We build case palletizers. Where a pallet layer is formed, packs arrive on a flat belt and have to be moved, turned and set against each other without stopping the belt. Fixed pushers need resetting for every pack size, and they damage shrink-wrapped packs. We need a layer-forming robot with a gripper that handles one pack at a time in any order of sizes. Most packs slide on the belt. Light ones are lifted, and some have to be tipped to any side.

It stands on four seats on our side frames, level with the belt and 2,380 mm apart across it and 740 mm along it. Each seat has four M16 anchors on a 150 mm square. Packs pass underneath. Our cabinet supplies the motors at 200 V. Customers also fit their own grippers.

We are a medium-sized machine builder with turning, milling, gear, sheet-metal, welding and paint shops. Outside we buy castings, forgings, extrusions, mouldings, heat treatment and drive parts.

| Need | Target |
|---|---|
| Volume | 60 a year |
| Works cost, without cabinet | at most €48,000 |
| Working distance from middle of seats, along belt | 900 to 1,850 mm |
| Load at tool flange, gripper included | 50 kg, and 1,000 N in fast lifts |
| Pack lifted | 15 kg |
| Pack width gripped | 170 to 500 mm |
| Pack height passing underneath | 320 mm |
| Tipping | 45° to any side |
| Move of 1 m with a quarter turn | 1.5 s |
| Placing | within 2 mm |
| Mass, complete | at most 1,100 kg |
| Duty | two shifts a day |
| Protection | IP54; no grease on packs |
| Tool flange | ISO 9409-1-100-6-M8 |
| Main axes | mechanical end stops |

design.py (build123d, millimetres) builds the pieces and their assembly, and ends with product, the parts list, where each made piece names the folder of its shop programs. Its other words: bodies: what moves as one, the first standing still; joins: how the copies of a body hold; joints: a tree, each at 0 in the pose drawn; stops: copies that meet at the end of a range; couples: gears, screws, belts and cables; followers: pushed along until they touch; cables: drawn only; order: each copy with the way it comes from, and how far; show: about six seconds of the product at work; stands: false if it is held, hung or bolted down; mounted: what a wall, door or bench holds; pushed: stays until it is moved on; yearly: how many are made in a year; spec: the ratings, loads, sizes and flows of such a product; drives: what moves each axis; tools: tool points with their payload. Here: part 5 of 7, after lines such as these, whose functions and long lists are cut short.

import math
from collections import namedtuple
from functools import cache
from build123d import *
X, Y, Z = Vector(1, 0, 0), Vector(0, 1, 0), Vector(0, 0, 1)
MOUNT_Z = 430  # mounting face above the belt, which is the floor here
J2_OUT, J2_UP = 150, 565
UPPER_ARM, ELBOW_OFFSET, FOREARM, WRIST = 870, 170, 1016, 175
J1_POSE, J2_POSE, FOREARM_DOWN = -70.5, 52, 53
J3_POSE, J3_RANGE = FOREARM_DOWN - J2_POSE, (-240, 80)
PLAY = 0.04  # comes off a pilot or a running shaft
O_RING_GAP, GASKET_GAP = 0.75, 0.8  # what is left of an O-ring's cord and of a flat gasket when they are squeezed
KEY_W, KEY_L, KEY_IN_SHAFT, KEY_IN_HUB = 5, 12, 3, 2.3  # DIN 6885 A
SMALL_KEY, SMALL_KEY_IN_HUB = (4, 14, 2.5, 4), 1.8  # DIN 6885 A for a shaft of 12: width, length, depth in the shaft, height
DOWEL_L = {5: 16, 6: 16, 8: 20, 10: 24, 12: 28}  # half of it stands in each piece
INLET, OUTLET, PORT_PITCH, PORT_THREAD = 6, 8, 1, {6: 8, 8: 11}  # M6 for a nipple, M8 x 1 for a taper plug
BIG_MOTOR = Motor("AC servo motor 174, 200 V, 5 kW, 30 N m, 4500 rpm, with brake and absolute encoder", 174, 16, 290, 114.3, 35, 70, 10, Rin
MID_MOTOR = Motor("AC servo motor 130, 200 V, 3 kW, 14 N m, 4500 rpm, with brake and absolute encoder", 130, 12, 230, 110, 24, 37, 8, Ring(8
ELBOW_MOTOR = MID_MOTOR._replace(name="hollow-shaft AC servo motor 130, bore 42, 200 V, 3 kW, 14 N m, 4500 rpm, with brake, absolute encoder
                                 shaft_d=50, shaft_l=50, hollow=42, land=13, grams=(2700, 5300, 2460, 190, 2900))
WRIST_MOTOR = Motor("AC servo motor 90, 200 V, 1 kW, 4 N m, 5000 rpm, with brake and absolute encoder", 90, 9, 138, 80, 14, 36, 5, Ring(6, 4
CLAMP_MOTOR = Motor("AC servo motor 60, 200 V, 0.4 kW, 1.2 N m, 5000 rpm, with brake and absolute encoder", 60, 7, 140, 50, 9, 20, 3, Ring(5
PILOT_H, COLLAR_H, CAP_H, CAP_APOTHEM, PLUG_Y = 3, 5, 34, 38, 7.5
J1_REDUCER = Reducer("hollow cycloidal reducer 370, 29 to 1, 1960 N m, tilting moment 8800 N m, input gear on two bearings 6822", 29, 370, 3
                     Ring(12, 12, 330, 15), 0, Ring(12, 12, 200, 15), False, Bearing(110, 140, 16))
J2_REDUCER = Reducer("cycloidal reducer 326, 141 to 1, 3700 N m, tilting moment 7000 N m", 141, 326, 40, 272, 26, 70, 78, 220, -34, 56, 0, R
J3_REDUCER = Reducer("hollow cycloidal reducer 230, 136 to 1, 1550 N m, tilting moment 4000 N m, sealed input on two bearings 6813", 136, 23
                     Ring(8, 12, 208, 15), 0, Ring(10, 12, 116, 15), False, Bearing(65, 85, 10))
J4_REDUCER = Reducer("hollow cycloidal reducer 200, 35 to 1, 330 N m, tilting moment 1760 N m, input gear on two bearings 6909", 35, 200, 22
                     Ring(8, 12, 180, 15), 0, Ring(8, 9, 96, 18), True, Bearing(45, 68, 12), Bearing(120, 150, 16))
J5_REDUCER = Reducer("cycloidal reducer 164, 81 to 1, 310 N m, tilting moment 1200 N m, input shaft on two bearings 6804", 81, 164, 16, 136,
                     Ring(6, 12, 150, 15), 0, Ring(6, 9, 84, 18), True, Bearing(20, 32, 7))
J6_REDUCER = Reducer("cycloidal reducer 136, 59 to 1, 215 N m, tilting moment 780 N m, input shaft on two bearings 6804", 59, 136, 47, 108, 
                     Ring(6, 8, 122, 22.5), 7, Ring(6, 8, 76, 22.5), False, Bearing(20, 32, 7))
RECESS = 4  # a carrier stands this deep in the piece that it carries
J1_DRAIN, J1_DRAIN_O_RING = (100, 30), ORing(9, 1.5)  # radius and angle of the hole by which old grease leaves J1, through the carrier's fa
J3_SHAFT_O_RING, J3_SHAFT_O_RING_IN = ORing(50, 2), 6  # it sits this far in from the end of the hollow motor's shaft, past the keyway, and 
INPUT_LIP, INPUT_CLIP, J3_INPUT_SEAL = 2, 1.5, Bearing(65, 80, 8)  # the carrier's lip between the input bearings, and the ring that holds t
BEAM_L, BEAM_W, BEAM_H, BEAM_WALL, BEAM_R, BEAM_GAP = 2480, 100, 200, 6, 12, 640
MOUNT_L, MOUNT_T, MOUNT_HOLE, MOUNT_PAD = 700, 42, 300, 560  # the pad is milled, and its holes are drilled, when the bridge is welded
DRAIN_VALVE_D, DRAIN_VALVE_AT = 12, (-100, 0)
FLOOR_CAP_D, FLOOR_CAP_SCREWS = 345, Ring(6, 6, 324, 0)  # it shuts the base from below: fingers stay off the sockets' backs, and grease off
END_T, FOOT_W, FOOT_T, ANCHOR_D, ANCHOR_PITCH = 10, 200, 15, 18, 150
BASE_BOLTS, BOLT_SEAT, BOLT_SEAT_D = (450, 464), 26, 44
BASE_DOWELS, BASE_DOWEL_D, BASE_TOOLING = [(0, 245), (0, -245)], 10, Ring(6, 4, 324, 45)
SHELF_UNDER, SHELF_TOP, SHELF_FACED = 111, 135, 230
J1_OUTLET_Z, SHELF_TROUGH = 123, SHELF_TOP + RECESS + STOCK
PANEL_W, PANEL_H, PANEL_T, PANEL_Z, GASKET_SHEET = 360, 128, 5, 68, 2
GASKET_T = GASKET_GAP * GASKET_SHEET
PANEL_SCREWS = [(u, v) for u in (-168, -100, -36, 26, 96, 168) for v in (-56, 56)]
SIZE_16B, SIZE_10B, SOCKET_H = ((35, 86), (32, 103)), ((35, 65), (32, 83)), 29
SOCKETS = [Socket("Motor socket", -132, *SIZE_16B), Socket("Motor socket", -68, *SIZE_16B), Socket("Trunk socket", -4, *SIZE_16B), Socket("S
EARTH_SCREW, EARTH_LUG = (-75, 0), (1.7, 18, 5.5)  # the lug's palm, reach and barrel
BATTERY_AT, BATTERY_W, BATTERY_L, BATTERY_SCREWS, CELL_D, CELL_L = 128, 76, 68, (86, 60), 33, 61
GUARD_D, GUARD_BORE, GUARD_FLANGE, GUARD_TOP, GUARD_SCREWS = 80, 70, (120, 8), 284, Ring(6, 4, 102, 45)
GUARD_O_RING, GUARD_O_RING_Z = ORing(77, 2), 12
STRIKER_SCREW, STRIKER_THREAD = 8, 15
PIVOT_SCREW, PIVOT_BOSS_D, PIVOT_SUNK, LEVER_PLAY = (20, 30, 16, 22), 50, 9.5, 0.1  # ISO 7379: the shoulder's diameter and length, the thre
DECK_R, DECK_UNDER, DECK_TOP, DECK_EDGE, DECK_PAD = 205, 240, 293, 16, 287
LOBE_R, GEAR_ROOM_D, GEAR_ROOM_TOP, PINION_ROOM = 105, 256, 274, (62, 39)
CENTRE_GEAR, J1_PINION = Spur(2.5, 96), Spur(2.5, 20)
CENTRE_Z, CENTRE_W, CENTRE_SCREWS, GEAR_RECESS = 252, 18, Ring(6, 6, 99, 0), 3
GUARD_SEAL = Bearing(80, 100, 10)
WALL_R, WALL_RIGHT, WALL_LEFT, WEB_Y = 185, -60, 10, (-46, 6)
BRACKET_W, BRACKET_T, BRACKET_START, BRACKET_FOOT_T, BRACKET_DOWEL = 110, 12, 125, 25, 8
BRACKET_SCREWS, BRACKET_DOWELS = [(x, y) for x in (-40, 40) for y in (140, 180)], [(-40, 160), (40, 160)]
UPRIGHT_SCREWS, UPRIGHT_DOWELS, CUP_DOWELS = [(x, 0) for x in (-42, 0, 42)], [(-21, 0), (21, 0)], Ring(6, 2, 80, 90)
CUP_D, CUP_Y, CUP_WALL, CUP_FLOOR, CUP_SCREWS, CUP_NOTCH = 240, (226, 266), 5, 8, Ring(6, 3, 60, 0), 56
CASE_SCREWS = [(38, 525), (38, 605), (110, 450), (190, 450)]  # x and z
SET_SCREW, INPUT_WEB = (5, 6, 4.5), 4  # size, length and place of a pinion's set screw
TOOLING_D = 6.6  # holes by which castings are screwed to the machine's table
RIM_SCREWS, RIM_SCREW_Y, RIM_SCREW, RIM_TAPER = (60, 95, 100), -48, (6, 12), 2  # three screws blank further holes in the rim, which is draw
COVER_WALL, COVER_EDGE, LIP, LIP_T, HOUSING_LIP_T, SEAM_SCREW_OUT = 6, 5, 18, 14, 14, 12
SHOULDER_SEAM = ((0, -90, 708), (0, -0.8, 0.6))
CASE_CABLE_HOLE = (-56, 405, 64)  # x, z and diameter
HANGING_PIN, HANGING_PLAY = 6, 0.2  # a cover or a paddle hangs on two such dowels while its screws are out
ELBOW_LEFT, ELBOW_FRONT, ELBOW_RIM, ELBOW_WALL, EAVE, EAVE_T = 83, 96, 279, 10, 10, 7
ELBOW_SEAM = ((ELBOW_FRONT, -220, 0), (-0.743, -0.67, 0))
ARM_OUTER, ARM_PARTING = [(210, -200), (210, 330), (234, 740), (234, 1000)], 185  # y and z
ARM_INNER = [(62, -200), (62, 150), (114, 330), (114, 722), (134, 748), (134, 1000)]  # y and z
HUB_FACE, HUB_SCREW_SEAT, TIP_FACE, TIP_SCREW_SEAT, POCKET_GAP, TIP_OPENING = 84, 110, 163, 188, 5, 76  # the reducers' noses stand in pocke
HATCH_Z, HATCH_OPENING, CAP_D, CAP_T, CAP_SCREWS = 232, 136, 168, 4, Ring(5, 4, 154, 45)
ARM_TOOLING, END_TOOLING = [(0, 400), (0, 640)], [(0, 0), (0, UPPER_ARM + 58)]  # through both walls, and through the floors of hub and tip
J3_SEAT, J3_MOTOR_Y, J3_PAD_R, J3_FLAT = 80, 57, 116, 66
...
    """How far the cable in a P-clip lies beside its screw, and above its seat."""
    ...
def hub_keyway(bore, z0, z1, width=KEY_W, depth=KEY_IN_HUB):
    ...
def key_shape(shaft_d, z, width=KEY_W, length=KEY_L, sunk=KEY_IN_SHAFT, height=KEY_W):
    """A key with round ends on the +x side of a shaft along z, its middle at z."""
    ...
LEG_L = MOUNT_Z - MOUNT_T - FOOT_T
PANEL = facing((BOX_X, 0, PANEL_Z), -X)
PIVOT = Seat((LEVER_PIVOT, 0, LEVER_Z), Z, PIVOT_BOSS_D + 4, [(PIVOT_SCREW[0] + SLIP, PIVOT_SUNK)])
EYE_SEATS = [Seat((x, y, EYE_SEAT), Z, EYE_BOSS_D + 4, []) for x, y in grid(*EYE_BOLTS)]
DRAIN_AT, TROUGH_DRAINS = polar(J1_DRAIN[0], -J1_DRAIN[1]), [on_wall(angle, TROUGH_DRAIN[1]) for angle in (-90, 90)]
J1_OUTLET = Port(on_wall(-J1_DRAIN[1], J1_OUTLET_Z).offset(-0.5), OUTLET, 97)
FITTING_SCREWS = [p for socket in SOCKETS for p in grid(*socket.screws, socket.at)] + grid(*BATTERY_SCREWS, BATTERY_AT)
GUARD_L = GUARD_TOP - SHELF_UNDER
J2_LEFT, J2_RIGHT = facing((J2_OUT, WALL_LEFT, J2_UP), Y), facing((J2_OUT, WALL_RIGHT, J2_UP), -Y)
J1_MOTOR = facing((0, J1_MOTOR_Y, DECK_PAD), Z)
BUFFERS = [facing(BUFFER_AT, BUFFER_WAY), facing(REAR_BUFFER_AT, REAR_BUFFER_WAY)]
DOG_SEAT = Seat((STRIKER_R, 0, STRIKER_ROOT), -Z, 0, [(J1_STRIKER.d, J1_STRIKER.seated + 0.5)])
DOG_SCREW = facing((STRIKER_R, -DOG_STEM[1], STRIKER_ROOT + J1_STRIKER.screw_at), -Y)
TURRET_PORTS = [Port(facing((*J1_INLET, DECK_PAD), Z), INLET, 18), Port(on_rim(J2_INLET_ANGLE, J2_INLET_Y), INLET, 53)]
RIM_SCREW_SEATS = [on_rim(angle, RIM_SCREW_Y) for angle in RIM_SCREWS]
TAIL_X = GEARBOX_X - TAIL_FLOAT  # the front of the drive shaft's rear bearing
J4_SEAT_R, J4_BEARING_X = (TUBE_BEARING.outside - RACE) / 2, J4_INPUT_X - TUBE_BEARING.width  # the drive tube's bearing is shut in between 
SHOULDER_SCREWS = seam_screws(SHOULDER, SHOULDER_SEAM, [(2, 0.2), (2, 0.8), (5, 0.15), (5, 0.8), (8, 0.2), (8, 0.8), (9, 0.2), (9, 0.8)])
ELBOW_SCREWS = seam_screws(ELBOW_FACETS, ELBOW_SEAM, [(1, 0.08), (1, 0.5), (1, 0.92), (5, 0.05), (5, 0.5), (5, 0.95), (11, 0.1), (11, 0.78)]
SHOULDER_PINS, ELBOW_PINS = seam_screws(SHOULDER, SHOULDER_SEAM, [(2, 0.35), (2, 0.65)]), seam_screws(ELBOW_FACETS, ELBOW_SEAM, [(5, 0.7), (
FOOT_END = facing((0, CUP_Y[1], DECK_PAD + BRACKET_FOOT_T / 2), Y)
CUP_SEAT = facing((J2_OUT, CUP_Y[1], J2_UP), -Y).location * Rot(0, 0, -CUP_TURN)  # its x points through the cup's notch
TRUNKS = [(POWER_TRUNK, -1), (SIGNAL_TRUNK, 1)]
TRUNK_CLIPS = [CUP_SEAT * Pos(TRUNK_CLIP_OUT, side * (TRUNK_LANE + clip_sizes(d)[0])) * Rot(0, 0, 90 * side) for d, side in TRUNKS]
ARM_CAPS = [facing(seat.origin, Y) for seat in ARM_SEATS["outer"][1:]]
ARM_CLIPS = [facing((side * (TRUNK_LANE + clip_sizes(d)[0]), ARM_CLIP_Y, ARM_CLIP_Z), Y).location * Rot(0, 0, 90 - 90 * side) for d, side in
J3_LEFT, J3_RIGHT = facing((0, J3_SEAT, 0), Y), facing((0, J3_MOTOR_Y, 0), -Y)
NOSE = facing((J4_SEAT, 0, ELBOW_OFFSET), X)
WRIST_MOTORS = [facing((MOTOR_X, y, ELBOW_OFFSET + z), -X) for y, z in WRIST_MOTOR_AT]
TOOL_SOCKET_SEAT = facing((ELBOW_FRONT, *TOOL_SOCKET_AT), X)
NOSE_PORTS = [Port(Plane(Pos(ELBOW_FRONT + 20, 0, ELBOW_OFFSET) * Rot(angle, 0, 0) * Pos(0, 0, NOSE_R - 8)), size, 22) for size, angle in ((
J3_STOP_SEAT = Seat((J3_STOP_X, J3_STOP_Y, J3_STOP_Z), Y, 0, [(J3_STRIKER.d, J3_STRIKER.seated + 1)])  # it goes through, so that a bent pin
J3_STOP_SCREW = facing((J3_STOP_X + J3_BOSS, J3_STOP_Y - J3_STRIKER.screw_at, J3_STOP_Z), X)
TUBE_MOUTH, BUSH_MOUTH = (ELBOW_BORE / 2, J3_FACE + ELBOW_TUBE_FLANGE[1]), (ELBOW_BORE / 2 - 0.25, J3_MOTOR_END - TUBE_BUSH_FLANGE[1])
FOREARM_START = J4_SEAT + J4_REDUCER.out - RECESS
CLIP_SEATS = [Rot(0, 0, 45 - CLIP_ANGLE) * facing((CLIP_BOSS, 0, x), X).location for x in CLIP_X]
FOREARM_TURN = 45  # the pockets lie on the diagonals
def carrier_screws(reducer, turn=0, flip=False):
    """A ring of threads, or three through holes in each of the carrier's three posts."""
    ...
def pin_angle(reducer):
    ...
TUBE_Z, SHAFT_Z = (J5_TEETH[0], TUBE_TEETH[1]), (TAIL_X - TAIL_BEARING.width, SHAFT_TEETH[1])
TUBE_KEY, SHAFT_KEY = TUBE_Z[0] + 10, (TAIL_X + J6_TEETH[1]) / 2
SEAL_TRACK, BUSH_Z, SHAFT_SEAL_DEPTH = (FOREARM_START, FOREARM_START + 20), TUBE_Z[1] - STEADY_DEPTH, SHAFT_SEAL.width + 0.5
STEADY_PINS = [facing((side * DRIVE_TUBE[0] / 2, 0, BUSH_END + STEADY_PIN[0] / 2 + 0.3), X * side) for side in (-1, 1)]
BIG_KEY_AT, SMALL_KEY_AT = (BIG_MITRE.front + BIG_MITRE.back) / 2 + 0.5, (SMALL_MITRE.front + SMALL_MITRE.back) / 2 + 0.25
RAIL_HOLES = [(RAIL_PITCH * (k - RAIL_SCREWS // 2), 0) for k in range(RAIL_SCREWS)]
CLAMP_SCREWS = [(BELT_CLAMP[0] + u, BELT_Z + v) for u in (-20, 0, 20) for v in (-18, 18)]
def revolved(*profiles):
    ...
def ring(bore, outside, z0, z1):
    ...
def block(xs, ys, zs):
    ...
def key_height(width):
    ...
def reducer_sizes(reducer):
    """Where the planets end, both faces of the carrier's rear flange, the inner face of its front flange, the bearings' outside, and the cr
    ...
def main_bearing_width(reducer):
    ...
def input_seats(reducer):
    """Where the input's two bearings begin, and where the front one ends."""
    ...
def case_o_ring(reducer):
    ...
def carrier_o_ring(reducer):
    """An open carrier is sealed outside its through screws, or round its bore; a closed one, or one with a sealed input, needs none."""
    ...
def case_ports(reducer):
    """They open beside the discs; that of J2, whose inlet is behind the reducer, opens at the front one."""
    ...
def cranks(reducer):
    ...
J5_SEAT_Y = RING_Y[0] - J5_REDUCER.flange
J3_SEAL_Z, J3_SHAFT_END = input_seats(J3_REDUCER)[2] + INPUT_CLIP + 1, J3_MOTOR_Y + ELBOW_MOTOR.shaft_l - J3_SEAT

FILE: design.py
def make_pivot_screw():
    """z = 0 is its shoulder's seat."""
    d, length, size, thread_l = PIVOT_SCREW
    with BuildPart() as screw:
        add(turned([(0, -thread_l), (size / 2, -thread_l, 1.2), (size / 2, 0), (d / 2, 0, 0.3), (d / 2, length), (15, length), (15, length + 14, 1.2), (0, length + 14)]))
        with BuildSketch(Plane.XY.offset(length + 14)):
            RegularPolygon(5, 6, major_radius=False)
        extrude(amount=-7, mode=Mode.SUBTRACT)
    return screw.part


def make_tool_socket():
    """With the tool cable's plug in it."""
    size, _, d, length = TOOL_SOCKET
    with BuildPart() as socket:
        add(turned([(0, -ELBOW_WALL), (size / 2, -ELBOW_WALL, 1), (size / 2, 0), (11.5, 0), (11.5, 10), (d / 2, 10, 1), (d / 2, 28, 1), (11, 28), (11, length - 8), (8, length), (0, length)]))
        with BuildSketch():
            RegularPolygon(12.5, 6, major_radius=False)
        extrude(amount=4)
    return socket.part


def make_earth_terminal():
    palm, reach, barrel = EARTH_LUG
    with BuildPart() as terminal:
        with BuildSketch():
            Circle(5)
            with Locations((5.5, 0)):
                Rectangle(11, barrel)
            Circle(3.2, mode=Mode.SUBTRACT)
        extrude(amount=palm)
        add(sleeve(3.8, barrel, reach - 8, reach, facing((0, 0, barrel / 2 + 0.05), X)))
    return terminal.part


def make_spring_washer():
    return ring(6.4, 12, 0, 0.5)


def make_pulley_washer():
    return ring(PULLEY_WASHER.bore, PULLEY_WASHER.outside, 0, PULLEY_WASHER.width)


def buffer(size):
    return revolved([(0, -size.stud_l), (size.stud / 2, -size.stud_l, 0.1 * size.stud), (size.stud / 2, 0), (size.d / 2, 0), (size.d / 2, size.height, 0.08 * size.d), (0, size.height)])


def make_hole_plug():
    return revolved([(0, -8), (TOOLING_D / 2 + 0.15, -8, 0.6), (TOOLING_D / 2 + 0.15, 0), (0, 0)])


def clip_band(cable_d):
    """The cable runs along y above x = 0, and the screw is at +x."""
    reach, rise = clip_sizes(cable_d)
    loop, bend, upper, end = rise - CLIP_T / 2, CLIP_BEND + CLIP_T / 2, CLIP_LEGS - CLIP_T / 2, reach + CLIP_W / 2
    fall = math.degrees(math.asin((rise - upper - bend) / (loop + bend)))
    knee = polar(loop + bend, fall)[0]
    with BuildPart() as band:
        with BuildLine(Plane.XZ) as path:
            Line((end, CLIP_T / 2), (0, CLIP_T / 2))
            CenterArc((0, rise), loop, -90, -270 - fall)
            CenterArc((knee, upper + bend), bend, 180 - fall, 90 + fall)
            Line((knee, upper), (end, upper))
        with BuildSketch(Plane((end, 0, CLIP_T / 2), Y, -X)):
            Rectangle(CLIP_W, CLIP_T)
        sweep(path=path.line)
        with Locations((reach, 0)):
            Cylinder(CLIP_HOLE / 2, 10, mode=Mode.SUBTRACT)
        fillet(band.edges().filter_by(Axis.Z).group_by(Axis.X)[-1], 0.4 * CLIP_W)
    return band.part


def clip_liner(cable_d):
    with BuildPart() as liner:
        with BuildSketch(Plane.YZ) as channel:
            with Locations((0, CLIP_LINER / 2)):
                Rectangle(CLIP_RUBBER_W, CLIP_LINER + 2 * CLIP_T)
            with Locations((0, CLIP_T / 2)):
                Rectangle(CLIP_W + 0.1, CLIP_T + 0.1, mode=Mode.SUBTRACT)
            with Locations((0, -0.5)):
                Rectangle(CLIP_W - 4, 1.2, mode=Mode.SUBTRACT)
        extrude(amount=P_CLIPS[cable_d].run)
        revolve(channel.sketch, Axis((0, 0, clip_sizes(cable_d)[1]), Y), P_CLIPS[cable_d].arc)
        split(bisect_by=Plane.XY)
    return liner.part


def cable_tie(tube):
    """Round a tube of that radius and the tool cable, which lies on +x."""
    cable = TOOL_CABLE / 2
    lean = math.degrees(math.acos((tube - cable) / (tube + cable)))
    with BuildPart() as tie:
        for grown, mode in ((1.3, Mode.ADD), (0, Mode.SUBTRACT)):
            with BuildSketch():
                with BuildLine():
                    big, small = CenterArc((0, 0), tube + grown, lean, 360 - 2 * lean), CenterArc((tube + cable, 0), cable + grown, -lean, 2 * lean)
                    Line(big @ 1, small @ 0)
                    Line(small @ 1, big @ 0)
                make_face()
            extrude(amount=4.8, mode=mode)
        add(block((-3, 3), (tube + 0.5, tube + 5), (-1, 5.8)))
    return tie.part


def panel_socket(size, *contacts):
    """Each field of contacts is their diameter, its columns and rows, and the height and the middle of the field."""
    (w, h), (u, v) = size
    with BuildPart() as socket:
        extrude(rounded((-u / 2 - 5.5, u / 2 + 5.5), (-v / 2 - 5, v / 2 + 5), 4), 4)
        extrude(rounded((-w / 2 - 2, w / 2 + 2), (-h / 2, h / 2), 4), SOCKET_H)
        extrude(rounded((-w / 2 + 0.5, w / 2 - 0.5), (-h / 2 + 0.5, h / 2 - 0.5), 3), -16)
        extrude(outline([(-w / 2 + 2, -h / 2 + 4), (w / 2 - 2, -h / 2 + 4), (w / 2 - 2, h / 2 - 10), (w / 2 - 8, h / 2 - 4), (-w / 2 + 2, h / 2 - 4)], Plane.XY.offset(SOCKET_H)), -12, mode=Mode.SUBTRACT)
        for pin_d, columns, rows, height, middle in contacts:
            holes(Plane.XY.offset(SOCKET_H - 12), [(26 * ((i + 0.5) / columns - 0.5), middle + height * ((k + 0.5) / rows - 0.5)) for i in range(columns) for k in range(rows)], (pin_d, 6))
        cleared(Plane.XY.offset(4), grid(u, v), 4, 4)
    return socket.part


CELLS = grid(CELL_D + 3, CELL_D + 3)


def make_battery_case():
    half = BATTERY_W / 2
    with BuildPart() as case:
        extrude(rounded((-BATTERY_SCREWS[0] / 2 - 5, BATTERY_SCREWS[0] / 2 + 5), (-half, half), 4), 4)
        extrude(rounded((-half, half), (-half, half), 12), CELL_L + 4)
        holes(Plane.XY.offset(CELL_L + 4), CELLS, (CELL_D + 1.6, CELL_L))
        cleared(Plane.XY.offset(4), grid(*BATTERY_SCREWS), 4, 4)
        tapped(Plane.XY.offset(CELL_L + 4), [(0, 0)], 4, 13)
    return case.part


def make_battery_lid():
    half = BATTERY_W / 2
    with BuildPart() as lid:
        extrude(rounded((-half, half), (-half, half), 12, Plane.XY.offset(CELL_L + 4)), BATTERY_L - CELL_L)
        chamfer(lid.edges().group_by(Axis.Z)[-1], 2)
        cleared(Plane.XY.offset(BATTERY_L + 4), [(0, 0)], 4, BATTERY_L - CELL_L)
    return lid.part


def make_cell():
    return revolved([(0, 0), (CELL_D / 2, 0, 1), (CELL_D / 2, CELL_L - 1.5, 1), (4.5, CELL_L - 1.5), (4.5, CELL_L), (0, CELL_L)])


def make_connector_block():
    with BuildPart() as box:
        add(block(*JUNCTION))
        fillet(box.edges().filter_by(Axis.Y), 3)
        holes(facing((0, JUNCTION[1][1], 0), Y), [(x, -z) for x, z in JUNCTION_SCREWS], (6, 12))
    return box.part


# Bought: the clamp's drive and guides

PULLEY_HALF = BELT_W / 2 + 2
GEARHEAD_TIP = BAR_TOP + DECK_T - BELT_Z + PULLEY_HALF - 0.5
SUN_D, PLANET_Z = 16, (34, 58)
GEARHEAD_CLIP = facing((0, CLAMP_MOTOR.square / 2 + 1, GEARHEAD_CLIP_Z), Y)


def make_gearhead_housing():
    half = CLAMP_MOTOR.square / 2 + 1
    with BuildPart() as housing:
        add(turned([(0, -3), ((GEARHEAD_PILOT - PLAY) / 2, -3, 0.5), ((GEARHEAD_PILOT - PLAY) / 2, 0), (GEARHEAD_FOOT[0] / 2, 0, 1), (GEARHEAD_FOOT[0] / 2, GEARHEAD_FOOT[1], 1),
                    (GEARHEAD_D / 2, GEARHEAD_FOOT[1]), (GEARHEAD_D / 2, GEARHEAD_H - 20), (0, GEARHEAD_H - 20)]))
        extrude(rounded((-half, half), (-half, half), 3, Plane.XY.offset(GEARHEAD_H)), -24)
        holes(GEARHEAD_CLIP, [(0, 0)], (5, 10))
        top = Plane.XY.offset(GEARHEAD_H)
        holes(top, [(0, 0)], (CLAMP_MOTOR.pilot, PILOT_H + 1), (SUN_D + 0.1, GEARHEAD_H - PLANET_Z[1] - 0.5), (50, GEARHEAD_H - PLANET_Z[0] + 0.5), (GEARHEAD_SHAFT + 3.1, GEARHEAD_H + 3))
        holes(top, circle(CLAMP_MOTOR.screws), (CLAMP_MOTOR.screws.size, 12))
        holes(facing((0, 0, 0), -Z), circle(GEARHEAD_SCREWS), (GEARHEAD_SCREWS.size, 9))
    return housing.part


def make_gearhead_sun():
    top = GEARHEAD_H - COLLAR_H
    with BuildPart() as sun:
        add(turned([(0, PLANET_Z[0] + 9), (5, PLANET_Z[0] + 9), (5, PLANET_Z[1] + 1), (SUN_D / 2, PLANET_Z[1] + 1), (SUN_D / 2, top), (0, top)]))
        holes(Plane.XY.offset(top), [(0, 0)], (CLAMP_MOTOR.shaft_d - 0.02, CLAMP_MOTOR.shaft_l - COLLAR_H + 1))
        hub_keyway(CLAMP_MOTOR.shaft_d, GEARHEAD_H - CLAMP_MOTOR.shaft_l, top, CLAMP_MOTOR.key, key_height(CLAMP_MOTOR.key) + 0.3)
    return sun.part


def make_gearhead_carrier():
    shaft, collar, shoulder = GEARHEAD_SHAFT / 2, GEARHEAD_SHAFT / 2 + 1.5, BELT_Z + PULLEY_HALF - BAR_TOP - DECK_T
    with BuildPart() as carrier:
        add(turned([(0, -GEARHEAD_TIP), (shaft, -GEARHEAD_TIP, 0.5), (shaft, shoulder), (collar, shoulder), (collar, PLANET_Z[0]), (24, PLANET_Z[0]), (24, PLANET_Z[0] + 8), (0, PLANET_Z[0] + 8)]))
        add([Pos(*polar(15, 120 * k)) * sleeve(0, 19.4, PLANET_Z[0] + 8, PLANET_Z[1]) for k in range(3)])
        add(key_shape(GEARHEAD_SHAFT, (shoulder - GEARHEAD_TIP) / 2, KEY_W - 0.03, BELT_W))
        holes(facing((0, 0, -GEARHEAD_TIP), -Z), [(0, 0)], (5, 12.5))
    return carrier.part


def pulley(bore):
    land, half = PULLEY_R - BELT_LAND, BELT_W / 2
    with BuildPart() as wheel:
        add(sleeve(bore, 2 * land, -half - 0.5, half + 0.5))
        with PolarLocations(land, PULLEY_TEETH):
            Box(2 * BELT_TOOTH, 0.5 * BELT_PITCH, BELT_W + 1, mode=Mode.SUBTRACT)
        add([sleeve(bore, 2 * PULLEY_R + 1, z, z + 1.5) for z in (-PULLEY_HALF, PULLEY_HALF - 1.5)])
    return wheel.part


def make_drive_pulley():
    with BuildPart() as wheel:
        add(pulley(GEARHEAD_SHAFT + 0.02))
        hub_keyway(GEARHEAD_SHAFT, -BELT_W, BELT_W)
    return wheel.part


IDLER_HUB_D, IDLER_FOOT = 24, BELT_W / 2 + 4


def make_idler_hub():
    rim, half = IDLER_HUB_D / 2, PULLEY_HALF + 0.1
    return revolved([(6.1, -IDLER_FOOT), (rim + 2, -IDLER_FOOT), (rim + 2, -half), (rim, -half), (rim, half), (rim + 2, half), (rim + 2, BAR_TOP - BELT_Z), (6.1, BAR_TOP - BELT_Z)])


def make_belt():
    """The teeth on the pulleys are left out."""
    land, count = PULLEY_R - BELT_LAND, int(2 * (PULLEY_X - PULLEY_R / 2) / BELT_PITCH) - 1
    with BuildPart() as belt:
        with BuildSketch():
            SlotCenterToCenter(2 * PULLEY_X, 2 * (PULLEY_R + BELT_BACK))
            SlotCenterToCenter(2 * PULLEY_X, 2 * land, mode=Mode.SUBTRACT)
            with GridLocations(BELT_PITCH, 2 * land - BELT_TOOTH, count, 2):
                Rectangle(0.44 * BELT_PITCH, BELT_TOOTH)
        extrude(amount=BELT_W / 2, both=True)
    return belt.part


BELT_T = BELT_BACK + BELT_LAND + BELT_TOOTH


def make_belt_clamp():
    """Flat: y is the height. Its ribs, which lie between the belt's teeth, are left out."""
    middle, length, height, thickness = BELT_CLAMP
    with BuildPart() as plate:
        add(block((middle - length / 2, middle + length / 2), (BELT_Z - height / 2, BELT_Z + height / 2), (0, BELT_T + thickness)))
        add(block((middle - length, middle + length), (BELT_Z - BELT_W / 2 - 0.5, BELT_Z + BELT_W / 2 + 0.5), (0, BELT_T)), mode=Mode.SUBTRACT)
        cleared(Plane.XY.offset(BELT_T + thickness), CLAMP_SCREWS, 5, BELT_T + thickness)
    return plate.part


def rail_section(grown):
    half, waist = RAIL_W / 2 + grown, RAIL_WAIST / 2 + grown
    side = [(half, 0), (half, 5 + grown), (waist, 8 + grown), (waist, 11 - grown), (half, 14 - grown), (half, RAIL_H + grown)]
    return outline(side + [(-y, z) for y, z in side[::-1]], Plane.YZ)


def make_rail():
    with BuildPart() as rail:
        extrude(rail_section(0), BAR_L / 2, both=True)
        holes(Plane.XY.offset(RAIL_H), RAIL_HOLES, RAIL_SINK, (RAIL_HOLE, RAIL_H))
    return rail.part

def make_carriage():
    with BuildPart() as carriage:
        add(block((-CARRIAGE_BLOCK / 2, CARRIAGE_BLOCK / 2), (-CARRIAGE_W / 2, CARRIAGE_W / 2), (CARRIAGE_GAP, CARRIAGE_H)))
        add(block((-CARRIAGE_L / 2, CARRIAGE_L / 2), (0.5 - CARRIAGE_W / 2, CARRIAGE_W / 2 - 0.5), (CARRIAGE_GAP, CARRIAGE_H - 1)))
        extrude(rail_section(0.04), CARRIAGE_L, both=True, mode=Mode.SUBTRACT)
        holes(Plane.XY.offset(CARRIAGE_H), grid(*CARRIAGE_HOLES), CARRIAGE_THREAD)
    return carriage.part


def make_star_knob():
    with BuildPart() as knob:
        with BuildSketch(Plane.XY.offset(10)) as star:
            Circle(16)
            with PolarLocations(18, 7):
                Circle(4.8, mode=Mode.SUBTRACT)
            fillet(star.vertices(), 2)
        extrude(amount=11)
        add(turned([(0, -16), (3, -16, 0.6), (3, 0), (6, 0), (6, 10), (0, 10)]))
    return knob.part


def make_clamping_lever():
    with BuildPart() as lever:
        add(turned([(0, -12), (3, -12, 0.6), (3, 0), (5, 0), (5, 4), (7, 4), (6, 20, 1), (0, 20)]))
        extrude(outline([(0, 10), (14, 13), (45, 24, 2), (45, 30, 2), (14, 21), (0, 18)], Plane.XZ), 4, both=True)
    return lever.part


WORLD = Location()
BASE = Pos(0, 0, MOUNT_Z)
TURRET = BASE * Rot(0, 0, J1_POSE)
ARM = TURRET * Pos(J2_OUT, 0, J2_UP) * Rot(0, J2_POSE, 0)
ARM_TIP = ARM * Pos(0, 0, UPPER_ARM)
ELBOW = ARM_TIP * Rot(0, J3_POSE, 0)
FORE = ELBOW * Pos(0, 0, ELBOW_OFFSET)
ALONG = FORE * facing((0, 0, 0), X).location  # z runs along the forearm
TUBE = ALONG * Rot(0, 0, FOREARM_TURN)
HEAD = FORE * Pos(FOREARM, 0, 0)
TILT = HEAD * Rot(0, 90 - FOREARM_DOWN, 0)
CLAMP = TILT * Pos(WRIST, 0, 0) * Rot(0, -90, 0) * Rot(0, 0, -J1_POSE)


# The build sheet: each copy is listed with its body and its place, in the order in which it goes in

COPIES, BODIES, JOINS, SCREWS, DOWELS, DIAMOND_PINS, O_RINGS = {}, {"frame": []}, [], {}, {}, {}, {}


def on(frame, origin=(0, 0, 0), normal=Z, turn=0):
    return frame * facing(origin, normal).location * Rot(0, 0, turn)


def spot(frame, *point):
    return [round(v, 3) for v in (frame * Pos(*point)).position]


def way(frame, direction=Z):
    return [round(v, 6) for v in (frame * Pos(Vector(direction).normalized())).position - frame.position]


def copy(piece, body, *places):
    listed = COPIES.setdefault(piece, [])
    names = [f"{piece}-{len(listed) + k + 1}" for k in range(len(places))]
    listed.extend(places)
    BODIES.setdefault(body, []).extend(names)
    return names


def put(names, frame, direction, travel):
    return {"put": names, "from": way(frame, direction), "travel": travel}


def joined(names, other, how):
    JOINS.extend([name, other, how] for name in names)
    return names


def group(name, *steps):
    return {"group": name, "steps": list(steps)}


def first(names):
    return {"put": names}


def screws(size, length, body, face, points):
    """Cap screws whose heads bear on that face."""
    SCREWS[f"Screw M{size}x{length}"] = size, length
    return put(copy(f"Screw M{size}x{length}", body, *[face * Pos(x, y) for x, y in points]), face, Z, length + 2)


def sealed(size, body, face, travel, sunk=O_RING_GAP / 2):
    """An O-ring in the groove of that face."""
    name = f"O-ring {size.bore}x{size.cord}"
    O_RINGS[name] = size
    return put(copy(name, body, face * Pos(0, 0, -sunk * size.cord)), face, Z, travel)


def dowels(size, body, face, points, holder, sunk=0):
    """Dowels that are pressed into that face."""
    name = f"Dowel {size}x{DOWEL_L[size]}"
    DOWELS[name] = size
    return put(joined(copy(name, body, *[face * Pos(x, y, -(sunk or DOWEL_L[size] / 2)) for x, y in points]), holder, "press"), face, Z, DOWEL_L[size])


def diamond(size, body, seat, link):
    """A diamond pin is pressed into the bare link, so that no press force goes through the reducer."""
    name = f"Diamond pin {size}x{DOWEL_L[size]}"
    DIAMOND_PINS[name] = size
    return put(joined(copy(name, body, seat), link, "press"), seat, Z, DOWEL_L[size])


def clocking(axis, body, link):
    reducer = REDUCERS[axis]
    return diamond(reducer.carrier.size, body, on(CARRIERS[axis] * Rot(0, 0, pin_angle(reducer)), (reducer.carrier.circle / 2, 0, reducer.out), -Z, 90), link)


def clipped_on(body, face, shaft, name="Shaft circlip", travel=6):
    """A circlip against that face of a gear or bearing."""
    return put(joined(copy(name, body, face), shaft, "snap"), face, Z, travel)


def fittings(body, frame, ports):
    """A nipple in each inlet and a plug in each outlet."""
    return [put(copy("Grease nipple" if size == INLET else "Grease plug", body, frame * seat.location), frame * seat.location, Z, 10) for seat, size, _ in ports]


def plugs(body, face, points, wall):
    return put(joined(copy("Hole plug", body, *[face * Pos(x, y) for x, y in points]), wall, "press"), face, Z, 12)


def buffers(name, body, frame, seats):
    return [put(copy(name, body, frame * seat.location), frame * seat.location, Z, 18) for seat in seats]


def pinned_stop(axis, body, root, head, length):
    """A striker slides into its seat, and a cross screw holds it."""
    return [put(copy(f"{axis} striker", body, root), root, Z, 80), screws(STRIKER_SCREW, length, body, head, [(0, 0)])]


def clipped(body, seat, cable_d=TOOL_CABLE):
    under = seat * Pos(-P_CLIPS[cable_d].reach, 0)
    return [put(copy(f"Clip band {cable_d}", body, under) + copy(f"Clip liner {cable_d}", body, under), seat, Z, 10), screws(5, 10, body, seat * Pos(0, 0, CLIP_LEGS), [(0, 0)])]


def clip_loop(seat, cable_d=TOOL_CABLE):
    reach, rise = clip_sizes(cable_d)
    return seat * Pos(-reach, 0, rise)


def steered(step, *moves):
    """The step, coming in by several straight moves; each is a frame, a direction and a length, from the place outward."""
    return {"put": step["put"], "path": [[round(v * length, 3) for v in way(frame, direction)] for frame, direction, length in moves]}


def screws_from_aside(size, length, body, face, points, aside):
    """One by one, where something stands over their heads."""
    return [steered(screws(size, length, body, face, [point]), (face, Z, length + 1), (face, [round(v / math.hypot(*point)) for v in point], aside)) for point in points]


def servo(size, fixed, turning, flange, turn=0):
    motor = MOTORS[size]
    return [*copy(f"{size} motor housing", fixed, flange), *copy(f"{size} motor stator", fixed, flange), *copy(f"{size} motor rotor", turning, flange * Rot(0, 0, turn)),
            *copy(f"{size} motor bearing", fixed, flange * Pos(0, 0, -motor.flange), flange * Pos(0, 0, CAP_H - motor.length)), *copy(f"{size} motor brake", fixed, flange),
            *copy(f"{size} motor encoder cap", fixed, flange), *copy(f"{size} motor encoder board", fixed, flange)]


def sealed_servo(size, fixed, turning, flange, turn=0):
    return first(servo(size, fixed, turning, flange, turn)), sealed(MOTORS[size].o_ring, fixed, flange, MOTORS[size].shaft_l + 5)


def motor_screws(size, length, body, flange):
    motor = MOTORS[size]
    return screws(motor.screws.size, length, body, on(flange, (0, 0, -motor.flange), -Z), circle(motor.screws))


def cycloidal(axis, case_body, case, carrier_body, input_body=None, input_at=None):
    """A reducer, with its O-rings and grease fittings."""
    reducer, name, carrier = REDUCERS[axis], f"{axis} reducer", CARRIERS[axis]
    _, _, inner, front, *_ = reducer_sizes(reducer)
    unit = [*copy(f"{name} case", case_body, case), *copy(f"{name} carrier", carrier_body, carrier),
            *copy(f"{name} main bearing", case_body, case * Pos(0, 0, inner - main_bearing_width(reducer)), case * Pos(0, 0, front)),
            *copy(f"{name} seal", case_body, on(case, (0, 0, reducer.front - 0.5), -Z)), *copy(f"{name} rear disc", carrier_body, carrier), *copy(f"{name} front disc", carrier_body, carrier),
            *copy(f"{name} crank", carrier_body, *[carrier * Pos(x, y) for x, y in cranks(reducer)])]
    if reducer.inputs:
        unit += copy(f"{name} input gear", input_body, input_at or case) + copy(f"{name} input bearing", carrier_body, *[carrier * Pos(0, 0, z) for z in input_seats(reducer)[:2]])
    if reducer is J3_REDUCER:
        unit += copy(f"{name} input seal", carrier_body, on(carrier, (0, 0, J3_SEAL_Z + J3_INPUT_SEAL.width), -Z))
    face = carrier * Pos(0, 0, reducer.out)
    return [first(unit), sealed(case_o_ring(reducer), case_body, on(case, normal=-Z), 80), *([sealed(carrier_o_ring(reducer), carrier_body, face, 30)] if carrier_o_ring(reducer) else []),
            *fittings(case_body, case, case_ports(reducer))]


def case_screws(reducer, length, body, case):
    return screws(reducer.case.size, length, body, case * Pos(0, 0, reducer.flange - reducer.sunk), circle(reducer.case))


def through_screws(reducer, length, body, carrier):
    size = reducer.carrier.size
    return screws(size, length, body, on(carrier, (0, 0, reducer_sizes(reducer)[1] + size + 1), -Z), carrier_screws(reducer))


def ball_bearing(name, place, inner_body, shaft, outer_body, housing=None):
    """Without a housing, the outer ring is a sliding fit."""
    inner, outer = joined(copy(f"{name} inner ring", inner_body, place), shaft, "press"), copy(f"{name} outer ring", outer_body, place)
    return inner + (joined(outer, housing, "press") if housing else outer)


def key(body, frame, shaft_d, z, shaft):
    name, sunk = ("Small key", SMALL_KEY[2]) if shaft_d == SMALL_MITRE.bore else ("Parallel key", KEY_IN_SHAFT)
    return put(joined(copy(name, body, frame * Pos(shaft_d / 2 - sunk, 0, z)), shaft, "press"), frame, X, 6)


def mitre_on(mitre, body, apex, shaft, pressed=True):
    """A mitre gear goes on from the apex, with its shim, its key and, if it is a small one, its circlip."""
    size, key_at = ("Large", BIG_KEY_AT) if mitre is BIG_MITRE else ("Small", SMALL_KEY_AT)
    gear = copy(f"{size} mitre gear", body, apex)
    steps = [put(copy(f"{size} shim", body, apex * Pos(0, 0, mitre.back)), apex, -Z, 22), key(body, apex, mitre.bore, key_at, shaft),
             put(joined(gear, shaft, "press") if pressed else gear, apex, -Z, 22)]
    return steps + ([clipped_on(body, on(apex, (0, 0, mitre.front), -Z), shaft, "Mitre circlip")] if mitre is SMALL_MITRE else [])


def pinion_on(axis, motor, flange, turn):
    hub = flange * Pos(0, 0, COLLAR_H) * Rot(0, 0, turn)
    screw = on(hub, (0, motor.shaft_d / 2 + SET_SCREW[1], SET_SCREW[2]), Y)
    return [put(copy(f"{axis} pinion", f"{axis} rotor", hub), flange, Z, 35), put(copy("Set screw", f"{axis} rotor", screw), screw, Z, 10)]


def direct_drive(axis, size, fixed, flange, seat):
    """A motor with its reducer's input gear on its shaft; seat is the distance from its flange to the reducer's seat."""
    body = f"{axis} rotor"
    return group(f"{axis} motor", *sealed_servo(size, fixed, body, flange), put(copy(f"{axis} reducer input gear", body, flange * Pos(0, 0, seat)), flange, Z, 40),
                 screws(6, 16, body, flange * Pos(0, 0, MOTORS[size].shaft_l + INPUT_WEB), [(0, 0)]) | {"travel": 35})


def meshed(wheel, pinion, toward, turn=0):
    """How far a pinion is turned to mesh with a wheel; toward is its bearing from the wheel."""
    return toward + 180 + 180 / pinion.teeth - (turn - toward) * wheel.teeth / pinion.teeth


MOTORS = {"Shoulder": BIG_MOTOR, "Main": MID_MOTOR, "Elbow": ELBOW_MOTOR, "Wrist": WRIST_MOTOR, "Clamp": CLAMP_MOTOR}
REDUCERS = {"J1": J1_REDUCER, "J2": J2_REDUCER, "J3": J3_REDUCER, "J4": J4_REDUCER, "J5": J5_REDUCER, "J6": J6_REDUCER}
CARRIERS = {"J1": on(BASE, (0, 0, DECK_UNDER), -Z), "J2": on(ARM, (0, WALL_LEFT, 0), Y), "J3": on(ARM_TIP, J3_LEFT.origin, Y), "J4": ELBOW * NOSE.location,
            "J5": on(HEAD, (0, J5_SEAT_Y, 0), Y), "J6": on(CLAMP, (0, 0, WRIST - PLATE_X[1]), -Z)}
SIDES, SQUEEZED = (-1, 1), Pos(0, 0, (GASKET_T - GASKET_SHEET) / 2)


def build_bridge():
    beam_y, beam_z, leg_x = (BEAM_GAP + BEAM_W) / 2, MOUNT_Z - MOUNT_T + BEAM_H / 2, (BEAM_L - BEAM_W) / 2
    corners = grid(2 * leg_x, 2 * beam_y)
    feet, legs = copy("Foot plate", "frame", *[Pos(x, y) for x, y in corners]), copy("Leg", "frame", *[Pos(x, y, FOOT_T + LEG_L / 2) for x, y in corners])
    beams = copy("Cross beam", "frame", *[on(WORLD, (0, side * beam_y, beam_z), X) for side in SIDES])
    ends = copy("End plate", "frame", *[on(WORLD, (side * BEAM_L / 2, 0, beam_z), X * side) for side in SIDES])
    plate = copy("Mounting plate", "frame", BASE)
    for k, leg in enumerate(legs):
        joined([feet[k], beams[k % 2]], leg, "weld")
    for beam in beams:
        joined(ends + plate, beam, "weld")
    return [first(feet), put(legs, WORLD, Z, 20), put(beams, WORLD, Z, 20), put(plate, WORLD, Z, 220), *[put([end], WORLD, X * side, 20) for end, side in zip(ends, SIDES)],
            *[put(joined(copy(name, "frame", BASE * Pos(x, y, -15)), plate[0], "press"), WORLD, Z, 20) for name, (x, y) in zip(("Base dowel", "Diamond pin"), BASE_DOWELS)]]


PANEL_FACE, EARTH = BASE * PANEL.offset(GASKET_T + PANEL_T).location, on(BASE, (*EARTH_SCREW, SHELF_UNDER), -Z, 180)


def build_base():
    under, battery = BASE * Pos(0, 0, SHELF_UNDER), PANEL_FACE * Pos(BATTERY_AT, 0)
    washer, pivot = EARTH * Pos(0, 0, EARTH_LUG[0]), BASE * Pos(PIVOT.origin)
    return [group("guard", first(copy("Guard tube", "frame", under)), sealed(GUARD_O_RING, "frame", under * Pos(0, 0, GUARD_O_RING_Z), GUARD_L, sunk=0)),
            group("base", first(copy("Base", "frame", BASE)), clocking("J1", "frame", "Base-1"), put(["@guard"], BASE, -Z, 320), screws(6, 20, "frame", on(under, (0, 0, -GUARD_FLANGE[1]), -Z), circle(GUARD_SCREWS)),
                  put(copy("Earth terminal", "frame", EARTH), EARTH, Z, 120), put(copy("Spring washer", "frame", washer), EARTH, Z, 120), screws(6, 12, "frame", washer * Pos(0, 0, 0.5), [(0, 0)]),
                  plugs("frame", BASE * Pos(0, 0, SHELF_TROUGH), circle(BASE_TOOLING), "Base-1"), *fittings("frame", BASE, [J1_OUTLET]),
                  put(copy("Eye bolt", "frame", *[BASE * Pos(seat.origin) for seat in EYE_SEATS]), BASE, Z, 30),
                  put(copy("Stop lever", "stop lever", pivot), BASE, Z, 10), put(copy("Pivot screw", "frame", pivot * Pos(0, 0, -PIVOT_SUNK)), BASE, Z, 55)),
            put(["@base"], WORLD, Z, 210), screws(20, 60, "frame", BASE * Pos(0, 0, BOLT_SEAT), grid(*BASE_BOLTS)),
            group("panel", first(copy("Socket panel", "frame", PANEL_FACE * Pos(0, 0, -PANEL_T))),
                  *[put(copy(socket.name, "frame", PANEL_FACE * Pos(socket.at, 0)), PANEL_FACE, Z, 20) for socket in SOCKETS],
                  put(copy("Battery case", "frame", battery), PANEL_FACE, Z, 10), screws(4, 8, "frame", PANEL_FACE * Pos(0, 0, 4), FITTING_SCREWS)),
            put(copy("Panel gasket", "frame", BASE * PANEL.location * SQUEEZED), PANEL_FACE, Z, 10), put(["@panel"], PANEL_FACE, Z, 30), screws(6, 16, "frame", PANEL_FACE, PANEL_SCREWS) | {"travel": 120},
            put(copy("Cell", "frame", *[battery * Pos(x, y, 4) for x, y in CELLS]), PANEL_FACE, Z, 65), put(copy("Battery lid", "frame", battery), PANEL_FACE, Z, 10),
            screws(4, 20, "frame", battery * Pos(0, 0, BATTERY_L + 4), [(0, 0)])]


J1_PLUGS = 90  # they look away from the J2 motor's flange
J1_FLANGE, J2_FLANGE = on(TURRET, J1_MOTOR.origin, -Z, J1_PLUGS), on(TURRET, J2_RIGHT.origin, Y, 180)
J1_PINION_TURN = -meshed(CENTRE_GEAR, J1_PINION, -90) - J1_PLUGS


def build_turret():
    j1, j2, gear = on(TURRET, (0, 0, DECK_UNDER), -Z), TURRET * J2_LEFT.location, TURRET * Pos(0, 0, CENTRE_Z)
    seam, inlet, floor = TURRET * facing(*SHOULDER_SEAM).location, on(TURRET, (CASE_CABLE_HOLE[0], WALL_RIGHT, CASE_CABLE_HOLE[1]), Y), on(BASE, (0, 0, -MOUNT_T), -Z)
    return [
        group("J1 drive", *cycloidal("J1", "turret", j1, "frame", "J1 input"), sealed(J1_DRAIN_O_RING, "frame", on(BASE, (*DRAIN_AT, SHELF_TOP), -Z), 10),
              put(copy("Centre gear", "J1 input", gear), gear, Z, 10),
              screws(6, 20, "J1 input", gear * Pos(0, 0, CENTRE_W - 7), circle(CENTRE_SCREWS))),
        group("turret", first(copy("Turret", "turret", TURRET)), put(joined(copy("Guard seal", "turret", on(TURRET, (0, 0, GEAR_ROOM_TOP + GUARD_SEAL.width), -Z)), "Turret-1", "press"), TURRET, -Z, 90),
              put(["@J1 drive"], TURRET, -Z, 80), case_screws(J1_REDUCER, 50, "turret", j1), *fittings("turret", TURRET, TURRET_PORTS),
              *pinned_stop("J1", "turret", on(TURRET, DOG_SEAT.origin, -Z, 90), TURRET * DOG_SCREW.location, 35),
              *[screws(*RIM_SCREW, "turret", TURRET * seat.location, [(0, 0)]) for seat in RIM_SCREW_SEATS]),
        put(["@turret"], WORLD, Z, 180), screws(12, 45, "frame", on(BASE, (0, 0, SHELF_UNDER), -Z), circle(J1_REDUCER.carrier)),
        put(copy("Floor cap", "frame", floor), floor, Z, 10), screws(6, 12, "frame", floor * Pos(0, 0, CAP_T), circle(FLOOR_CAP_SCREWS)),
        put(joined(copy("Drain valve", "frame", floor * Pos(*DRAIN_VALVE_AT, CAP_T)), "Floor cap-1", "press"), floor, Z, 10),
        put(joined(copy("Deck grommet", "turret", TURRET * Pos(0, 0, DECK_TOP - 0.7)), "Turret-1", "press"), TURRET, Z, 12), *buffers("Buffer", "turret", TURRET, BUFFERS),
        dowels(BRACKET_DOWEL, "turret", TURRET * Pos(0, 0, DECK_PAD), BRACKET_DOWELS, "Turret-1"), put(copy("Bracket foot", "turret", TURRET), TURRET, Z, 15),
        screws(8, 40, "turret", TURRET * Pos(0, 0, DECK_PAD + BRACKET_FOOT_T), BRACKET_SCREWS), dowels(BRACKET_DOWEL, "turret", TURRET * FOOT_END.location, UPRIGHT_DOWELS, "Bracket foot-1"),
        group("J2 drive", *cycloidal("J2", "turret", j2, "upper arm")), put(["@J2 drive"], TURRET, Y, 60), case_screws(J2_REDUCER, 45, "turret", j2),
        group("shoulder case", first(copy("Shoulder case", "turret", TURRET)), dowels(HANGING_PIN, "turret", seam, SHOULDER_PINS, "Shoulder case-1")),
        put(["@shoulder case"], TURRET, -Y, 300), screws(8, 20, "turret", on(TURRET, (0, WALL_RIGHT - COVER_WALL, 0), -Y), CASE_SCREWS),
        put(joined(copy("Lead grommet", "turret", inlet), "Shoulder case-1", "press"), TURRET, Y, 12),
        put(joined(copy("Motor collar", "turret", TURRET * J1_MOTOR.location), "Shoulder case-1", "press"), TURRET, Z, 30),
        group("J1 motor", *sealed_servo("Main", "turret", "J1 rotor", J1_FLANGE, J1_PINION_TURN), *pinion_on("J1", MID_MOTOR, J1_FLANGE, J1_PINION_TURN)),
        steered(first(["@J1 motor"]), (TURRET, Z, 150), (seam, Z, 420)), steered(motor_screws("Main", 25, "turret", J1_FLANGE), (TURRET, Z, 260), (seam, Z, 300)),
        direct_drive("J2", "Shoulder", "turret", J2_FLANGE, WALL_LEFT - WALL_RIGHT), put(["@J2 motor"], TURRET, -Y, 400), motor_screws("Shoulder", 35, "turret", J2_FLANGE),
        put(joined(copy("Shoulder gasket", "turret", seam), "Shoulder case-1", "glue"), seam, Z, 420), put(copy("Shoulder cover", "turret", TURRET), seam, Z, 420),
        screws(6, 25, "turret", seam * Pos(0, 0, LIP_T), SHOULDER_SCREWS)]


CUP = TURRET * CUP_SEAT


def capped(seat):
    cap = ARM * seat.location
    return [put(copy("Arm cap", "upper arm", cap), cap, Z, 10), screws(5, 12, "upper arm", cap * Pos(0, 0, CAP_T), circle(CAP_SCREWS))]


def build_upper_arm():
    (y0, z0), (y1, z1) = ARM_OUTER[1:3]
    return [
        group("upper arm", first(copy("Upper arm", "upper arm", ARM)), *[clocking(axis, "upper arm", "Upper arm-1") for axis in ("J2", "J3")]),
        put(["@upper arm"], ARM, Y, 80), screws(12, 40, "upper arm", on(ARM, (0, HUB_SCREW_SEAT, 0), Y), circle(J2_REDUCER.carrier)),
        *[step for (d, _), seat in zip(TRUNKS, ARM_CLIPS) for step in clipped("upper arm", ARM * seat, d)],
        plugs("upper arm", on(ARM, (0, ARM_INNER[2][0], 0), -Y), ARM_TOOLING, "Upper arm-1"),
        *[plugs("upper arm", on(ARM, (x, y0 + (y1 - y0) * (z - z0) / (z1 - z0), z), Y), [(0, 0)], "Upper arm-1") for x, z in ARM_TOOLING],
        group("harness way", first(copy("Harness bracket", "turret", TURRET)), dowels(CUP_DOWELS.size, "turret", CUP, circle(CUP_DOWELS), "Harness bracket-1"),
              put(copy("Harness cup", "turret", CUP), CUP, Z, 10), screws(6, 20, "turret", on(TURRET, (J2_OUT, CUP_Y[1] + BRACKET_T, J2_UP), Y), circle(CUP_SCREWS)),
              *[put(joined(copy(name, "turret", CUP), "Harness cup-1", "press"), CUP, Z, 35) for name in ("Notch grommet", "Cup seal")],
              *[step for (d, _), seat in zip(TRUNKS, TRUNK_CLIPS) for step in clipped("turret", TURRET * seat, d)]),
        put(["@harness way"], TURRET, Y, 120), screws(8, 30, "turret", TURRET * FOOT_END.offset(BRACKET_T).location, UPRIGHT_SCREWS), *capped(ARM_CAPS[0])]


TIE = ALONG * Pos(0, 0, TIE_X) * Rot(0, 0, TIE_ANGLE)


def build_forearm():
    """Each gear is pressed on at the bench, against its shoulder, while the far end of its shaft is still bare."""
    j4, gear, tube, shaft = ELBOW * NOSE.location, ALONG * Pos(0, 0, J4_TEETH[0]), "Drive tube-1", "Drive shaft-1"
    return [
        group("drive shaft", first(copy("Drive shaft", "drive shaft", ALONG)), key("drive shaft", ALONG, TAIL_BEARING.bore, SHAFT_KEY, shaft),
              put(joined(copy("J6 gear", "drive shaft", ALONG * Pos(0, 0, TAIL_X)), shaft, "press"), ALONG, -Z, 26),
              put(ball_bearing("Tail bearing", ALONG * Pos(0, 0, SHAFT_Z[0]), "drive shaft", shaft, "elbow"), ALONG, -Z, 10)),
        group("drive tube", first(copy("Drive tube", "drive tube", ALONG)), put(joined(copy("Steady bush", "drive tube", ALONG * Pos(0, 0, BUSH_Z)), tube, "press"), ALONG, Z, STEADY_DEPTH + 5),
              *[put(joined(copy("Spring pin", "drive tube", ALONG * seat.location), tube, "press"), ALONG * seat.location, Z, 10) for seat in STEADY_PINS],
              put(joined(copy("Shaft seal", "drive tube", on(ALONG, (0, 0, TUBE_Z[0] + SHAFT_SEAL_DEPTH), -Z)), tube, "press"), ALONG, -Z, 6)),
        group("J4 gear", first(copy("J4 gear", "J4 input", gear)), put(ball_bearing("Tube bearing", ALONG * Pos(0, 0, J4_BEARING_X), "drive tube", tube, "J4 input", "J4 gear-1"), ALONG, Z, 12)),
        group("J4 drive", *cycloidal("J4", "elbow", j4, "forearm", "J4 input")),
        group("forearm", first(copy("Forearm", "forearm", TUBE)), clocking("J4", "forearm", "Forearm-1"),
              put(joined(copy("Tube seal", "forearm", on(ALONG, (0, 0, FOREARM_START + RECESS + TUBE_SEAL.width + 0.5), -Z)), "Forearm-1", "press"), ALONG, -Z, 15),
              put(["@J4 drive"], ALONG, -Z, 15), through_screws(J4_REDUCER, 90, "forearm", j4),
              put(["@J4 gear"], ALONG, -Z, 10), screws(4, 16, "J4 input", on(gear, (0, 0, 5), -Z), circle(J4_GEAR_SCREWS)),
              put(["@drive tube"], ALONG, Z, 800), put(copy("Gear spacer", "drive tube", ALONG), ALONG, -Z, 30),
              key("drive tube", ALONG, TUBE_BEARING.bore, TUBE_KEY, tube), put(joined(copy("J5 gear", "drive tube", ALONG * Pos(0, 0, J5_TEETH[0])), tube, "press"), ALONG, -Z, 20),
              put(["@drive shaft"], ALONG, -Z, 860))]


J3_FLANGE = on(ELBOW, J3_RIGHT.origin, Y, 180)

WRIST_FLANGES = [on(ELBOW, plane.origin, X, turn) for plane, turn in zip(WRIST_MOTORS, WRIST_PLUGS)]


def wrist_drive(k, axis, wheel, pinion, toward):
    flange, turn = WRIST_FLANGES[k], meshed(wheel, pinion, toward) - WRIST_PLUGS[k]
    return [group(f"{axis} motor", *sealed_servo("Wrist", "elbow", f"{axis} rotor", flange, turn), *pinion_on(axis, WRIST_MOTOR, flange, turn)),
            put([f"@{axis} motor"], ELBOW, -X, 250), motor_screws("Wrist", 20, "elbow", flange)]


def build_elbow():
    j3, seam, housing = ELBOW * J3_LEFT.location, ELBOW * facing(*ELBOW_SEAM).location, "Elbow housing-1"
    tube, bush = on(ARM_TIP, normal=Y), J3_FLANGE * Pos(0, 0, -J3_MOTOR_Y)
    return [
        group("J3 drive", *cycloidal("J3", "elbow", j3, "upper arm", "J3 rotor", J3_FLANGE * Pos(0, 0, J3_SEAT - J3_MOTOR_Y)),
              sealed(J3_SHAFT_O_RING, "J3 rotor", on(j3, (0, 0, J3_SHAFT_END - J3_SHAFT_O_RING_IN), -Z), 35, sunk=0), put(copy("Elbow tube", "upper arm", tube), tube, Z, 350),
              screws(ELBOW_TUBE_SCREWS.size, 12, "upper arm", tube * Pos(0, 0, TUBE_MOUTH[1]), circle(ELBOW_TUBE_SCREWS))),
        group("elbow", first(copy("Elbow housing", "elbow", ELBOW)), diamond(J3_CASE_PIN_D, "elbow", on(j3, (*J3_CASE_PIN, 0), Z, 90), housing),
              put(["@J3 drive"], ELBOW, Y, 270), case_screws(J3_REDUCER, 50, "elbow", j3), *fittings("elbow", ELBOW, NOSE_PORTS),
              *pinned_stop("J3", "elbow", on(ELBOW, J3_STOP_SEAT.origin, Y), ELBOW * J3_STOP_SCREW.location, 30),
              put(joined(copy("Rim seal", "elbow", ELBOW), housing, "glue"), ELBOW, Z, 20),
              put(copy("Tool socket", "elbow", ELBOW * TOOL_SOCKET_SEAT.location), ELBOW, X, 15), dowels(HANGING_PIN, "elbow", seam, ELBOW_PINS, housing),
              plugs("elbow", on(ELBOW, (ELBOW_FRONT, 0, 0), X), ELBOW_TOOLING["x"], housing),
              plugs("elbow", on(ELBOW, (0, ELBOW_LEFT + 2, 0), Y), [(x, -z) for x, z in ELBOW_TOOLING["y"]], housing)),
        put(["@elbow"], ARM, -Y, 80), screws(10, 35, "upper arm", on(ARM_TIP, (0, TIP_SCREW_SEAT, 0), Y), circle(J3_REDUCER.carrier)), *capped(ARM_CAPS[1]),
        put(["@forearm"], ELBOW, X, 180), case_screws(J4_REDUCER, 35, "elbow", ELBOW * NOSE.location),
        *wrist_drive(0, "J4", J4_GEAR, J4_PINION, 180), *wrist_drive(1, "J5", WRIST_GEAR, WRIST_PINION, MOTOR_ANGLE), *wrist_drive(2, "J6", WRIST_GEAR, WRIST_PINION, -MOTOR_ANGLE),
        put(copy("Connector block", "elbow", ELBOW), ELBOW, -Y, 100), screws(6, 20, "elbow", on(ELBOW, (0, ELBOW_LEFT, 0), Y), [(x, -z) for x, z in JUNCTION_SCREWS]),
        group("J3 motor", *sealed_servo("Elbow", "elbow", "J3 rotor", J3_FLANGE)), put(["@J3 motor"], ELBOW, -Y, 380), motor_screws("Elbow", 25, "elbow", J3_FLANGE),
        put(copy("Tube bush", "elbow", bush), bush, -Z, 15), screws(TUBE_BUSH_SCREWS.size, 16, "elbow", on(bush, (0, 0, BUSH_MOUTH[1]), -Z), circle(TUBE_BUSH_SCREWS)),
        put(joined(copy("Elbow gasket", "elbow", seam), housing, "glue"), seam, Z, 300), steered(first(copy("Elbow cover", "elbow", ELBOW)), (seam, Z, 9), (ELBOW, (-1, -0.5, 0.1), 400)),
        screws(6, 25, "elbow", seam * Pos(0, 0, LIP_T), ELBOW_SCREWS),
        *[step for seat in CLIP_SEATS for step in clipped("forearm", TUBE * seat)]]


CROSS_TURN = (FOREARM_DOWN - 90 + 180 / SMALL_MITRE.teeth) % (360 / SMALL_MITRE.teeth)  # the cross shafts stand turned by this, with their mitre gears in mesh
